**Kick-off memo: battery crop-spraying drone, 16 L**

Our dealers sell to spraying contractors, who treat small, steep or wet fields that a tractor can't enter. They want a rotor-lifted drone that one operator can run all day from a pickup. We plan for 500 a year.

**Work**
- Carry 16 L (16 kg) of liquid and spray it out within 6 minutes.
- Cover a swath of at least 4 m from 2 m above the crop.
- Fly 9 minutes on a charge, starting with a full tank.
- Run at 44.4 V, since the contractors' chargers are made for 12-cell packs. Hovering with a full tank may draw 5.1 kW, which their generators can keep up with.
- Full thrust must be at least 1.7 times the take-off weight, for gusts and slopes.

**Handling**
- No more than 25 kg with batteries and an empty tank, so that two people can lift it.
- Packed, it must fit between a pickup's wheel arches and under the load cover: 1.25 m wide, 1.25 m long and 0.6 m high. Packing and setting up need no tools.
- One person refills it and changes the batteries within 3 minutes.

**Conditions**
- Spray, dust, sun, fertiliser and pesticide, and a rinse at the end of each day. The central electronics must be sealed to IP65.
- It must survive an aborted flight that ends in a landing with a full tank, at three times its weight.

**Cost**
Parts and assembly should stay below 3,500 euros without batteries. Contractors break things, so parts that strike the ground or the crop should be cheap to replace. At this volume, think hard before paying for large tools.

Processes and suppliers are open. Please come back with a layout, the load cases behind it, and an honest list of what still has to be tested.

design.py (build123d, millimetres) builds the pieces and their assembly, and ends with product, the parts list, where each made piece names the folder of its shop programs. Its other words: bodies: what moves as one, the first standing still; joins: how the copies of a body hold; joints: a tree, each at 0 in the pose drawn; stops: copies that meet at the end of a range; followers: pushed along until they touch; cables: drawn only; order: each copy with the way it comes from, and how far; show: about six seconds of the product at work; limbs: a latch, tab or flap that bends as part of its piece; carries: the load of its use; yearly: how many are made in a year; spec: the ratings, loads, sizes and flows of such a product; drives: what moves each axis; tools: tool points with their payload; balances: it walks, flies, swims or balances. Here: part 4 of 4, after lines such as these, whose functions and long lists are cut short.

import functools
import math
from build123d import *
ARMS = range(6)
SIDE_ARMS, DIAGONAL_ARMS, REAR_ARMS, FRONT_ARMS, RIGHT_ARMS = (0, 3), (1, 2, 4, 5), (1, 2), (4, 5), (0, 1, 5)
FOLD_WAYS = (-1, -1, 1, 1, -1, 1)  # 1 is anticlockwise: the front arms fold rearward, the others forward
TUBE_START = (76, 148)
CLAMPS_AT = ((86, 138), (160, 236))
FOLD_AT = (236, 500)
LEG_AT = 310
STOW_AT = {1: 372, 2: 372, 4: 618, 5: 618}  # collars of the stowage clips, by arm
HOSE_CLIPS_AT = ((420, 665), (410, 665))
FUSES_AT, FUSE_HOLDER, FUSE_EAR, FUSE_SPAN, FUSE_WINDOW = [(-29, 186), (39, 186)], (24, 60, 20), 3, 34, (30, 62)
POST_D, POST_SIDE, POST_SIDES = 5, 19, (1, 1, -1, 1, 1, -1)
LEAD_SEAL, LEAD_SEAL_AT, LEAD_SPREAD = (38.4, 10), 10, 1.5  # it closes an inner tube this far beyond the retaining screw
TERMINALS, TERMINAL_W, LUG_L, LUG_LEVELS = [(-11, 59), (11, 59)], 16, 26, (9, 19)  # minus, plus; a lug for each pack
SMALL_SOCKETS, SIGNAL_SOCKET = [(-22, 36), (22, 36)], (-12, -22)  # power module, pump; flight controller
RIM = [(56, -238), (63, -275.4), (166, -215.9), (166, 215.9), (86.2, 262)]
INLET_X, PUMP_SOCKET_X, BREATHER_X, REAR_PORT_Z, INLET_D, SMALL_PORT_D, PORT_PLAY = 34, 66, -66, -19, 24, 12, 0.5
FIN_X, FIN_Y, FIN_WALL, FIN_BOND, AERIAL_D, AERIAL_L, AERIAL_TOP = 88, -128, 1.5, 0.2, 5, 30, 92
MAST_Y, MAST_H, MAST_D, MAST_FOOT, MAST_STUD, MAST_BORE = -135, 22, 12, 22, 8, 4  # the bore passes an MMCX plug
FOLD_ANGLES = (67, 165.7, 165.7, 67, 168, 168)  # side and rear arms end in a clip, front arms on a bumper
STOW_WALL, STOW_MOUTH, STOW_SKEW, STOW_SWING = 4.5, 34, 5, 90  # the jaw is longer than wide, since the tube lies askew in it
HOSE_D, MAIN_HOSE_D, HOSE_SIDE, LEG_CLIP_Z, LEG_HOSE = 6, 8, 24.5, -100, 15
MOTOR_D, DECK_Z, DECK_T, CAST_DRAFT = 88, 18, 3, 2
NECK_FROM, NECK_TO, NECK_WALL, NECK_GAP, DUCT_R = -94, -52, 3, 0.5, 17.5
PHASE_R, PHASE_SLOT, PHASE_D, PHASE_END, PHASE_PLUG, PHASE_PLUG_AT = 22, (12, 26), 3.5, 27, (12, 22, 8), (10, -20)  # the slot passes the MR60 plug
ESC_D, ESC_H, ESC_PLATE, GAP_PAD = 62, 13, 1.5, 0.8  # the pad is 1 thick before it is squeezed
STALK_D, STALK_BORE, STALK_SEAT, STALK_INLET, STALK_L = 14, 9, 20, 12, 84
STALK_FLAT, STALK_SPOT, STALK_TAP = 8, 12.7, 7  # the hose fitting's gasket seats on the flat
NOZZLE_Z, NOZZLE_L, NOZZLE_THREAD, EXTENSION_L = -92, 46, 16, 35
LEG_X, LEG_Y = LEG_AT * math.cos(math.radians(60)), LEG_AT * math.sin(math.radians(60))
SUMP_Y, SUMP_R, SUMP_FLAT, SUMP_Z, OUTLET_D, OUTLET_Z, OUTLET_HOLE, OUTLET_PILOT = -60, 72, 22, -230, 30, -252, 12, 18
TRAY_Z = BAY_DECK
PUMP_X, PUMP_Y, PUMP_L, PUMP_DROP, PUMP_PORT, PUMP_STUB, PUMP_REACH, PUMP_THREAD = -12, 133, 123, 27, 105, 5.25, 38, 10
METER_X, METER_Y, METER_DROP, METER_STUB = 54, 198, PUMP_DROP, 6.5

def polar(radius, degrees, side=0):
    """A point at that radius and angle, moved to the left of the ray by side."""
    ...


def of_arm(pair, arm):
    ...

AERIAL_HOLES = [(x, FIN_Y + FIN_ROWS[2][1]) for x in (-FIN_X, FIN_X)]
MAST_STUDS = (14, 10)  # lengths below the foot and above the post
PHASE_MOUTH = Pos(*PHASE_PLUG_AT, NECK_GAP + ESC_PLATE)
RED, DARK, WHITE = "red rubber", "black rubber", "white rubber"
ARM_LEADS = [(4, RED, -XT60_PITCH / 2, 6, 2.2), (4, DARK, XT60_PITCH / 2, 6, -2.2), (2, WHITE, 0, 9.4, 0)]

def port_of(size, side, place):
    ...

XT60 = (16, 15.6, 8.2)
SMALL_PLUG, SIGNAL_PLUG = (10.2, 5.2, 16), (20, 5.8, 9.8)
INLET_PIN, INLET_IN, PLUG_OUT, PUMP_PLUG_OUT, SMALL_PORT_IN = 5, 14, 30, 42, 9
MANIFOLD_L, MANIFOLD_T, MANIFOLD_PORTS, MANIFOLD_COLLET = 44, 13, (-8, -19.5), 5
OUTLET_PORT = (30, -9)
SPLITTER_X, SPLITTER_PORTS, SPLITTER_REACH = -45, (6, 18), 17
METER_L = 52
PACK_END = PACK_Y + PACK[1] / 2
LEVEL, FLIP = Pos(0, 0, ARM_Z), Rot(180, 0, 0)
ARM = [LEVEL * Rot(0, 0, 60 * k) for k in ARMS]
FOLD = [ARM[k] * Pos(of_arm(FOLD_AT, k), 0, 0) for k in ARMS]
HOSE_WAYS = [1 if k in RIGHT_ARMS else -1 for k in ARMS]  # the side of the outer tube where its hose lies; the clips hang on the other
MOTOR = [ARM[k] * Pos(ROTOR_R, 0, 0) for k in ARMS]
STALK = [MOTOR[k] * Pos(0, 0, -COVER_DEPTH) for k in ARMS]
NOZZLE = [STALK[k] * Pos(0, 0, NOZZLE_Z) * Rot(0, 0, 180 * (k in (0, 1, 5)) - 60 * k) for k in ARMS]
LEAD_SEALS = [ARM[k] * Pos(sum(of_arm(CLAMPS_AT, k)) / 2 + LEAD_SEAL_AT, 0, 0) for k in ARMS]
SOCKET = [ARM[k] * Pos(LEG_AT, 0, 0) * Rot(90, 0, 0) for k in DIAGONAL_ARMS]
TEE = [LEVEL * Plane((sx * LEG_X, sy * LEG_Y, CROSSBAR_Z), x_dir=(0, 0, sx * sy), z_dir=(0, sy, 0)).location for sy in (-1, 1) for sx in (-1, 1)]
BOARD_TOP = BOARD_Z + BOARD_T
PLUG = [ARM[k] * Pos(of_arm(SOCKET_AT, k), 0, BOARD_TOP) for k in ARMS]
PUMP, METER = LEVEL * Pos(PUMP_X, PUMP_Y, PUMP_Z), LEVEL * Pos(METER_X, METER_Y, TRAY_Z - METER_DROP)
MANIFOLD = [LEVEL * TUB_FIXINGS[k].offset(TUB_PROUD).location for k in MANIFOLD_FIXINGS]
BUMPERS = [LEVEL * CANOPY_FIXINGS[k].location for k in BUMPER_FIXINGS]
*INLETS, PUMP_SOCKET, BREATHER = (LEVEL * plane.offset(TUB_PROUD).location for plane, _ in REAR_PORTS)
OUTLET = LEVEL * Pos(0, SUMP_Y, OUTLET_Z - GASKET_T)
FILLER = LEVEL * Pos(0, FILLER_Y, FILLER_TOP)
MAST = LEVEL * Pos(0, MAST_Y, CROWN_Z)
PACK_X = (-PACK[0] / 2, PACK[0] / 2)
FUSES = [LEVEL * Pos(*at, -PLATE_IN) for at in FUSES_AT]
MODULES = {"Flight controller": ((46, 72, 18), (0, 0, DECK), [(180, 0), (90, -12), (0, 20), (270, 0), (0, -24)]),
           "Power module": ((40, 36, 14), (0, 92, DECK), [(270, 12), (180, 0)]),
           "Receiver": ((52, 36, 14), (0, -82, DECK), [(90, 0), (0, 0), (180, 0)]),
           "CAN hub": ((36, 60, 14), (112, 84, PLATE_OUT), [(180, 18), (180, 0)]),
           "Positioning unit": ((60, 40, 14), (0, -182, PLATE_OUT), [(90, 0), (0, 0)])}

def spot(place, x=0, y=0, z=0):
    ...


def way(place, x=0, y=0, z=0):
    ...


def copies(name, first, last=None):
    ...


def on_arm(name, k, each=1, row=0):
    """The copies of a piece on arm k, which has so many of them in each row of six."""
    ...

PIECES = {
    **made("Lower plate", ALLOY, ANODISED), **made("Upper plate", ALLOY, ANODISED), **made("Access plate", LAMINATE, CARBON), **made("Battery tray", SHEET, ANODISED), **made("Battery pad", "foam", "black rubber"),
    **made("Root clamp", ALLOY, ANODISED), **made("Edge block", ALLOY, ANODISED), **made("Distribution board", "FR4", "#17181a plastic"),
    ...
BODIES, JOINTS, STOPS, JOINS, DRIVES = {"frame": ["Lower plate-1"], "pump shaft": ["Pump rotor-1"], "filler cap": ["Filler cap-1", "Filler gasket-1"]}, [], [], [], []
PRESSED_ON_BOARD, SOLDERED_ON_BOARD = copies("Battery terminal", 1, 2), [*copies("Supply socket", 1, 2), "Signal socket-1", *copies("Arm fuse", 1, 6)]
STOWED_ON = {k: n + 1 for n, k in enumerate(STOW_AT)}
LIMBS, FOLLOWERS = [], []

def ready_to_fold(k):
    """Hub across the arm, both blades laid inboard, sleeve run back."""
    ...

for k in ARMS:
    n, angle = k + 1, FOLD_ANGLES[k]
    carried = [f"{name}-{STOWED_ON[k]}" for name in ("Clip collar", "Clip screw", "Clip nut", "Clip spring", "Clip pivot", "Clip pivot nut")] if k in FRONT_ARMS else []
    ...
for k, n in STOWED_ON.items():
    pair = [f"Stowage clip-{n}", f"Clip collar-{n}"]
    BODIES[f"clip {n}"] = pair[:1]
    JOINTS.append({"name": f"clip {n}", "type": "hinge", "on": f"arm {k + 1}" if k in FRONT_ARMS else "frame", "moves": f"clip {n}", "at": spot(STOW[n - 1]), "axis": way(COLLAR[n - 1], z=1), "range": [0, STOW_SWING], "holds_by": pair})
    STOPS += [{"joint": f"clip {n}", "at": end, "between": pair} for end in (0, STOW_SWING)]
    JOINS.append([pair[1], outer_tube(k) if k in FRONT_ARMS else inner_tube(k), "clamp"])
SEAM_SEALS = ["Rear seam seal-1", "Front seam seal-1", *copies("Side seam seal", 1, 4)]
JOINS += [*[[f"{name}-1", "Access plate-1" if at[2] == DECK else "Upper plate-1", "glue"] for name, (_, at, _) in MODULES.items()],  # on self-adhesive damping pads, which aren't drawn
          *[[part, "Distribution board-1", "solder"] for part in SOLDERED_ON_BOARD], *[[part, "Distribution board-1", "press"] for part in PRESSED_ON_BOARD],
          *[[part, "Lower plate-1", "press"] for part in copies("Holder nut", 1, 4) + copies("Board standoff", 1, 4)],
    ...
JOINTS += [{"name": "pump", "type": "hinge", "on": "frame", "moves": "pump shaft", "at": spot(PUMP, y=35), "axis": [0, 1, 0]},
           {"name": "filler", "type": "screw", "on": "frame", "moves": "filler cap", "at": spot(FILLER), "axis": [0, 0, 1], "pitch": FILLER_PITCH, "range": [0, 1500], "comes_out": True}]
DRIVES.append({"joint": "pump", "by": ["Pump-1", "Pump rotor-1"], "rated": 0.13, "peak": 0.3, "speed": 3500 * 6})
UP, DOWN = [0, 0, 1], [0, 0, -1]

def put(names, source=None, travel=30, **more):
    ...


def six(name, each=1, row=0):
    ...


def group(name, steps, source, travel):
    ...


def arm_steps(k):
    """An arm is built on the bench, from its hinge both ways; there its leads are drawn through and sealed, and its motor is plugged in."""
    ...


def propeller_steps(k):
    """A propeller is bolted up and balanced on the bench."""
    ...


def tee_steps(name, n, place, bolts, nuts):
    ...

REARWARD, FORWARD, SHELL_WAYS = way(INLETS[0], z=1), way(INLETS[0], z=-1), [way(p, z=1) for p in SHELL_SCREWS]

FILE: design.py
CLOSED_SIDE, SLIT_SIDE = ([copy for k in ARMS for copy in on_arm("Clamp bolt", k, 4)[side * POST_SIDES[k] > 0::2]] for side in (1, -1))
ORDER = [
    put("Lower plate-1"), put(copies("Board standoff", 1, 4) + six("Clamp nut", 4) + copies("Holder nut", 1, 4), DOWN, 12), put(copies("Main fuse", 1, 2), UP, 10), put(copies("Holder screw", 1, 4), UP, 12),
    *group("board", [put("Distribution board-1"), put(six("Motor socket") + SOLDERED_ON_BOARD + PRESSED_ON_BOARD, UP, 15)], UP, 20), put(copies("Board screw", 1, 4), UP, 12),
    put(six("Stop post") + six("Edge block"), UP, 10), put(copies("Plate screw", 1, 12), DOWN, 12), put(six("Root clamp", 2), UP, 10),
    *group("upper plate", [put("Upper plate-1"), put(six("Retaining nut"), DOWN, 10)], UP, 20), put(copies("Plate screw", 13, 18), UP, 14), put(CLOSED_SIDE, UP, 65),
    *[step for k in ARMS for step in (*group(f"arm {k + 1}", arm_steps(k), way(ARM[k], 1), 110), put(f"Retaining screw-{k + 1}", UP, 14))], put(SLIT_SIDE, UP, 65),
    *[put(f"Motor plug-{k + 1}", path=[way(ARM[k], 9), [0, 0, 12], way(ARM[k], -16), [0, 0, 40]]) for k in ARMS],
    *group("lower shell", [put("Lower shell-1"), put([*copies("Battery inlet", 1, 2), "Pump socket-1", "Breather-1"], REARWARD, 20), put(copies("Inlet nut", 1, 2) + copies("Gland nut", 1, 2), FORWARD, 16)], DOWN, 60),
    *[put(f"Shell screw-{n}", SHELL_WAYS[n - 1], 12) for n in range(5, 9)], put(SEAM_SEALS, UP, 30),
    *[put(f"{name}-{n}", way(MANIFOLD[n - 1], z=1), 25) for n in (1, 2) for name in ("Manifold", "Manifold screw")],
    put(six("Stalk root"), DOWN, 10), put(six("Stalk screw", 2), DOWN, 14), *[put(f"Hose fitting-{k + 1}", way(ARM[k], -1), 8) for k in ARMS],
    put(six("Stalk tube"), DOWN, 16), put(six("Nozzle body"), DOWN, 16), put(copies("Nozzle extension", 1, 2), DOWN, 12), put(six("Nozzle cap"), DOWN, 12),
    *group("landing gear", [
        put("Landing hoop-1"), put("Crossbar-1", [-1, 0, 0], 10), put("Crossbar-2", [-1, 0, 0], 10), put("Landing hoop-2", [-1, 0, 0], 10),
        *[step for n in range(1, 5) for step in tee_steps("Crossbar tee", n, TEE[n - 1], [f"Leg bolt-{n + 4}", f"Leg bolt-{n + 8}"], (n + 8, n + 12))], put(copies("Tank saddle", 1, 4), UP, 10), put(copies("Leg clip", 1, 2), UP, 90),
        *group("tank", [put("Tank-1"), put(copies("Tank insert", 1, 4), DOWN, 14), put(copies("Tray insert", 1, 4), UP, 14),  # the inserts come with the moulding
                        put("Filler neck-1", UP, 10), put("Outlet neck-1", DOWN, 10), put("Outlet gasket-1", DOWN, 10), put("Outlet cap-1", DOWN, 20),
                        *group("tray", [put(["Pump-1", "Pump rotor-1"]), put("Splitter-1", [-1, 0, 0], 16), put("Suction elbow-1", [1, 0, 0], 12), put("Flow meter-1", [0, -1, 0], 12), put("Battery tray-1", UP, 10), put(six("Pump screw"), UP, 12)], UP, 120),
                        put(copies("Tray screw", 1, 4), UP, 14), put("Battery pad-1", path=[[0, 0, 6], [0, 330, 0]])], UP, 240),
        put(copies("Tank saddle", 5, 8), DOWN, 10), put(copies("Tank bolt", 1, 4), DOWN, 45)], DOWN, 80),
    *[step for n in range(1, 5) for step in tee_steps("Leg socket", n, SOCKET[n - 1], [f"Ear bolt-{n}", f"Leg bolt-{n}"], (n, n + 4))],
    put("Access plate-1", UP, 10), put(six("Access screw"), UP, 14), put([f"{name}-1" for name in MODULES], UP, 10),
    *group("canopy", [put("Canopy-1"), put(["Left fin-1", "Right fin-1", "Mast post-1"], UP, 20), put(["Aerial-1", "Aerial-2", "Mast backing-1"], DOWN, 40), put("Mast nut-1", DOWN, 16), put("Ground plane-1", UP, 14), put("Satellite antenna-1", UP, 12)], UP, 80),
    *[put(f"Shell screw-{n}", SHELL_WAYS[n - 1], 12) for n in range(1, 5)], *[put(f"{name}-{n}", way(BUMPERS[n - 1], z=1), 14) for n in (1, 2) for name in ("Fold bumper", "Bumper screw")], put("Pump plug-1", REARWARD, 12),
    put("Strainer-1", UP, 70), *group("filler cap", [put("Filler cap-1"), put("Filler gasket-1", DOWN, 20)], UP, 25),
    *[step for k in ARMS for step in group(f"propeller {k + 1}", propeller_steps(k), UP, 10)], put(six("Hub screw", 4), UP, 30),
    put("Battery-1", [0, 1, 0], 330), put("Battery-2", [0, 1, 0], 330), put("Battery strap-1", in_place="threaded"), put(copies("Battery plug", 1, 2), REARWARD, 16),
]

# Supply rails
#   44.4 V, 115 A hovering with a full tank and 350 A for seconds: two 44.4 V packs in parallel, each giving half through its own 6 AWG silicone leads, 180 A anti-spark plug and 125 A fuse.
#     They meet on two 360 A terminals of the distribution board. The plugs are the isolators; in the air the operator disarms by radio, and the flight controller then stops all six motors.
#   Each motor, 58 A at most: 60 A fuse and XT60I socket on the board, two 12 AWG leads and a signal wire through the arm, its 80 A controller, MR60 plug, three phase leads with a turn of slack. No brake or encoder.
#     The braided sleeve over an arm's three leads isn't drawn
#   Pump, 44.4 V 1.4 A: 5 A fuse and XT30 socket on the board. That supply, and 5 V, throttle and flow pulses from the CAN hub, leave by the M12 socket in one cable; the flow meter hangs on the pump.
#   5 V 2 A: power module, fed by a 5 A fuse and XT30 socket; it supplies the flight controller, and through that the receiver, CAN hub, positioning unit and flow meter.
#   Signals: seven-way lead from the flight controller to the board; coaxial leads with MMCX plugs to both aerials and the satellite antenna, looped so that the canopy can be laid aside.
# Liquid: sump, outlet cap, flow meter, pump with its relief valve, splitter, two manifolds, one hose along each arm, stalk, anti-drip valve, nozzle
CLEAR_HOSE = "clear"
X, Y, Z, BACK_X, BACK_Y, BACK_Z = (1, 0, 0), (0, 1, 0), (0, 0, 1), (-1, 0, 0), (0, -1, 0), (0, 0, -1)


def via(place, point, heading=None, body="frame"):
    return [body, spot(place, *point), *([way(place, *heading)] if heading else [])]


def cable(d, finish, *stations):
    """A station is a point of the frame, a point with its heading, or what via() gives."""
    return {"d": d, "finish": finish, "through": [s if isinstance(s, list) else via(LEVEL, *s) if len(s) == 2 else via(LEVEL, s) for s in stations]}


def port(name, number, leaving=True):
    size, at, ports = MODULES[name]
    return via(LEVEL * Pos(*at), port_of(size, *ports[number]), (*polar(1 if leaving else -1, ports[number][0]), 0))


SLACK_WAVE = [(-236, 0, -9), (-198, 0, 10), (-160, 0, -10), (-122, 0, 10), (-84, 0, -10), (-46, 1, 8), (-6, 8, 0), (6, 8, 0), (46, 1, -9), (84, 0, 10), (122, 0, -10), (160, 0, 10), (198, 0, -10)]


def motor_lead(k, d, finish, pin, side, rise):
    """From its plug through the seal and the arm, on the pivot's side of the cross bolts, with a slack wave on both sides of the fold."""
    arm, room = f"arm {k + 1}", of_arm(FOLD_AT, k) - of_arm(CLAMPS_AT, k)[1] - 25
    return cable(d, finish, via(PLUG[k], (XT60[0] - 2, pin, XT60[2] / 2), X), via(ARM[k], (of_arm(TUBE_START, k) + 14, pin, -11), X), *[via(LEAD_SEALS[k], (x, LEAD_SPREAD * pin, 0), X) for x in (-1, LEAD_SEAL[1] + 1)],
                 *[via(FOLD[k], (x, FOLD_WAYS[k] * (side + y), rise + z), X, "frame" if x < 0 else arm) for x, y, z in SLACK_WAVE if x > -room],
                 via(MOTOR[k], (NECK_TO - 12, pin, -5), X, arm), via(MOTOR[k], (-ESC_D / 2, pin, -6), X, arm))


def phase_lead(k, pole):
    """From the plug round the tower, and up through the deck; the turn lets the controller down to be unplugged."""
    arm, r, level = f"arm {k + 1}", PHASE_R + pole * PHASE_D, NECK_GAP + ESC_PLATE + PHASE_PLUG[2] / 2
    return cable(PHASE_D, DARK, via(MOTOR[k] * PHASE_MOUTH, (-PHASE_PLUG[0], -pole * PHASE_D, PHASE_PLUG[2] / 2), BACK_X, arm),
                 *[via(MOTOR[k], (*polar(r, a), level), (*polar(1, a - 90), 0), arm) for a in (180, 110, 48)], *[via(MOTOR[k], (r, -4, z), Z, arm) for z in (PHASE_END - 5, PHASE_END)])

def nozzle_hose(k):
    """From a manifold along the shell, then clipped to the arm, clear of the stowage clips; it passes the fold under the pivot, where it needs least slack."""
    arm, side, pivot, rearward = f"arm {k + 1}", HOSE_WAYS[k], FOLD_WAYS[k], 1 if k in REAR_ARMS else -1
    flank, (inner, outer) = side * (RIM[2][0] + 7), of_arm(HOSE_CLIPS_AT, k)
    stations = [via(MANIFOLD[side < 0], (rearward * side * (MANIFOLD_L / 2 + MANIFOLD_COLLET), MANIFOLD_PORTS[k in FRONT_ARMS], 7), (rearward * side, 0, 0))]
    if k in SIDE_ARMS:
        stations += [via(ARM[k], (182, side * 26, -30)), via(FOLD[k], (-10, pivot * 24, -39))]
    else:
        stations += [via(LEVEL, (flank, y, -30), BACK_Y) for y in ((20, -140) if k in FRONT_ARMS else ())]
        stations += [via(LEVEL, (flank, rearward * 190, -24), (0, rearward, 0)), via(ARM[k], (LEG_AT + 4, pivot * 32, -11)), via(ARM[k], (STOW_AT[1], pivot * 3, -28)), via(ARM[k], (inner, 0, -HOSE_SIDE), X),
                     via(FOLD[k], (-52, pivot * 11, -31)), via(FOLD[k], (-10, pivot * 30, -38))]
    beyond = [(54, pivot * 29, -28), (118, side * 29, -6)] if side == pivot else [(54, pivot * 12, -39), (100, side * 18, -26), (136, side * 26, -6)]
    return cable(HOSE_D, CLEAR_HOSE, *stations, *[via(FOLD[k], point, body=arm) for point in beyond], *[via(ARM[k], (r, side * HOSE_SIDE, 0), X, arm) for r in (inner, outer) if r > of_arm(FOLD_AT, k)],
                 via(MOTOR[k], (-104, side * 19, -21), body=arm), *[via(STALK[k], (-STALK_FLAT - x, 0, -STALK_INLET), X, arm) for x in (40, 15)])


def main_hose(side):
    """Under the packs' way out, and up a rear leg."""
    start = via(PUMP, (SPLITTER_X, PUMP_PORT + SPLITTER_REACH, SPLITTER_PORTS[side < 0]), Y)
    behind = [((-57, 280, -137), Y), ((-22, 315, -137), X), ((60, 317, -137), X)] if side > 0 else [((-57, 278, -126), Y), ((-88, 310, -133), BACK_X)]
    return cable(MAIN_HOSE_D, CLEAR_HOSE, start, *behind, (side * 128, 301, -134), ((side * LEG_X, LEG_Y + LEG_HOSE, LEG_CLIP_Z), Z), (side * 172, 268, -65), (side * 176, 228, -46), (side * 174, 180, -35),
                 via(MANIFOLD[side < 0], (side * (MANIFOLD_L / 2 + MANIFOLD_COLLET), MANIFOLD_PORTS[1], 7), (-side, 0, 0)))


MAIN_LEAD_D, PACK_LEAD_Z = 8.5, TRAY_Z + 54


def main_leads(n):
    """A pack's two leads to its plug, and from its inlet to the terminals, the plus one through its fuse."""
    inlet, fuse, x = INLETS[n], FUSES[n], (2 * n - 1) * INLET_X
    minus, plus = (((at[0], at[1] + LUG_L, BOARD_TOP + LUG_LEVELS[n]), Y) for at in TERMINALS)
    beside = [((FUSES_AT[n][0] - 18, FUSES_AT[n][1] + y, z), Y) for y, z in ((-22, -9), (24, -14))]
    return [*[cable(MAIN_LEAD_D, finish, ((PACK_X[n] + pin, PACK_END, PACK_LEAD_Z), Y), ((PACK_X[n] + pin, 244, PACK_LEAD_Z), Y), ((x + pin, 294, PACK_LEAD_Z - 14), Y), ((x + pin, 322, -47), Z), via(inlet, (-pin, 0, PLUG_OUT), BACK_Z))
              for finish, pin in ((DARK, -INLET_PIN), (RED, INLET_PIN))],
            cable(MAIN_LEAD_D, DARK, minus, *beside, via(inlet, (INLET_PIN, 0, -INLET_IN), Z)),
            cable(MAIN_LEAD_D, RED, plus, via(fuse, (0, -FUSE_HOLDER[1] / 2, 11), Y)), cable(MAIN_LEAD_D, RED, via(fuse, (0, FUSE_HOLDER[1] / 2, 11), Y), via(inlet, (-INLET_PIN, 0, -INLET_IN), Z))]


AERIAL_LOOP = [(70, -70, 38), (104, -44, 38), (126, -80, 37), (120, -138, 38), (96, -162, 40), (78, -146, 43)]
MAST_LOOP = [(60, -194, 36), (40, -216, 37), (-40, -215, 37), (-60, -185, 38), (-42, -142, 42)]
CABLES = [
    *[motor_lead(k, *lead) for k in ARMS for lead in ARM_LEADS], *[phase_lead(k, pole) for k in ARMS for pole in (-1, 0, 1)], *main_leads(0), *main_leads(1),
    cable(3, DARK, ((*SMALL_SOCKETS[0], BOARD_TOP + SMALL_PLUG[2]), Z), (-34, 54, 16), (-46, 82, 27), port("Power module", 1, False)),
    cable(3, WHITE, ((*SIGNAL_SOCKET, BOARD_TOP + SIGNAL_PLUG[2]), Z), ((-29, -11, 7), (-1, 0.6, 0.2)), ((-45.5, 0, 22), Z), port("Flight controller", 0, False)),
    cable(3, DARK, port("Power module", 0), port("Flight controller", 1, False)),
    cable(3, DARK, port("Flight controller", 2), port("CAN hub", 0, False)),
    cable(3, DARK, port("Receiver", 0), port("Flight controller", 3, False)),
    cable(3, DARK, port("Flight controller", 4), ((46, -48, 42), BACK_Y), ((40, -100, 46), BACK_Y), port("Positioning unit", 0, False)),
    cable(2, DARK, port("Positioning unit", 1), *MAST_LOOP, ((-14, MAST_Y, 45), X), via(MAST, (0, 0, -MAST_STUDS[0] - 2), Z), via(MAST, (0, 0, MAST_H + MAST_STUDS[1] + 2), Z)),
    *[cable(2, DARK, port("Receiver", number), *[(math.copysign(u, x), v, z) for u, v, z in AERIAL_LOOP], ((x, y, 56), Z), ((x, y, AERIAL_TOP - AERIAL_L), Z)) for number, (x, y) in zip((2, 1), AERIAL_HOLES)],
    cable(3, DARK, ((*SMALL_SOCKETS[1], BOARD_TOP + SMALL_PLUG[2]), Z), ((25, 56, 16), Y), ((38, 140, 14), Y), (58, 196, 6), via(PUMP_SOCKET, (1.6, 0, -SMALL_PORT_IN), Z)),
    cable(3, WHITE, port("CAN hub", 1), ((62, 82, 37), BACK_X), ((48, 84, 23), BACK_Z), ((45, 104, 9), Y), ((43, 140, 12), Y), (62, 194, 6), via(PUMP_SOCKET, (-1.6, 0, -SMALL_PORT_IN), Z)),
    cable(4.5, DARK, via(PUMP_SOCKET, (0, 0, PUMP_PLUG_OUT), Z), ((90, 328, -26), (1, 0, -0.3)), ((114, 322, -76), BACK_Z), ((90, 306, -125), (-1, -0.3, -0.1)), ((23, 258, -129), BACK_Y), ((23, 190, -129), BACK_Y), via(PUMP, (19, 38, 13), BACK_X)),
    cable(2.5, WHITE, via(METER, (-17, 0, 0), BACK_X), via(PUMP, (23, METER_Y - PUMP_Y, 0), BACK_X)),
    cable(MAIN_HOSE_D, CLEAR_HOSE, via(OUTLET, (OUTLET_PORT[0], 0, OUTLET_PORT[1]), X), ((65, SUMP_Y + 35, -258), (0, 1, 0.25)), ((METER_X, 60, -205), (0, 1, 0.6)), ((METER_X, 112, -184), (0, 1, 0.4)), ((METER_X, 141, -158), (0, 0.7, 0.7)), via(METER, (0, -METER_L / 2, 0), Y)),
    main_hose(1), main_hose(-1), *[nozzle_hose(k) for k in ARMS],
]

SPIN = {f"rotor {k + 1}": 2880 * (-1) ** (k + 1) for k in ARMS}
PACKED = {joint: value + SPIN.get(joint, 0) for k in ARMS for joint, value in ready_to_fold(k).items()} | {f"clip {n}": STOW_SWING for n in STOWED_ON.values()}
FLOWS = [{"of": "water", "bar": 0, "in": spot(FILLER, z=-70), "out": spot(OUTLET, OUTLET_PORT[0] - 2, 0, OUTLET_PORT[1]), "bore": 6},
         {"of": "water", "bar": 4, "in": spot(METER, y=2 - METER_L / 2), "out": spot(PUMP, SPLITTER_X, PUMP_PORT + SPLITTER_REACH - 2, SPLITTER_PORTS[0]), "bore": 4},
         {"of": "water", "bar": 4, "in": spot(STALK[1], -STALK_FLAT - 13, 0, -STALK_INLET), "out": spot(NOZZLE[1], z=-NOZZLE_L - 18), "bore": 1}]
product = {
    "name": "Six-rotor crop spraying drone, 16 L", "yearly": 500, "pieces": PIECES, "bodies": BODIES, "joins": JOINS, "joints": JOINTS, "stops": STOPS, "limbs": LIMBS, "followers": FOLLOWERS, "drives": DRIVES, "cables": CABLES, "order": ORDER,
    "tools": [{"on": "Tank-1", "at": spot(LEVEL, 0, -30, -125), "payload_kg": 16}], "balances": True,
    "carries": [{"on": ["Tank-1"], "newtons": 160}],
    "show": [{"move": {**SPIN, "pump": 3600}, "seconds": 3, "steady": True}, {"move": PACKED, "seconds": 1.2},
             *[{"move": {f"fold {k + 1}": FOLD_ANGLES[k] for k in arms}, "seconds": 1.1} for arms in (DIAGONAL_ARMS, SIDE_ARMS)]],
    "spec": {"grams": 24000, "volts": 44.4, "watts": 5100, "ip": 65, "run_hours": 0.15, "flows": FLOWS,
             "loads": [{"on": "Motor base-1", "newtons": 150, "way": UP, "at": spot(MOTOR[0], z=DECK_Z)}]},
}
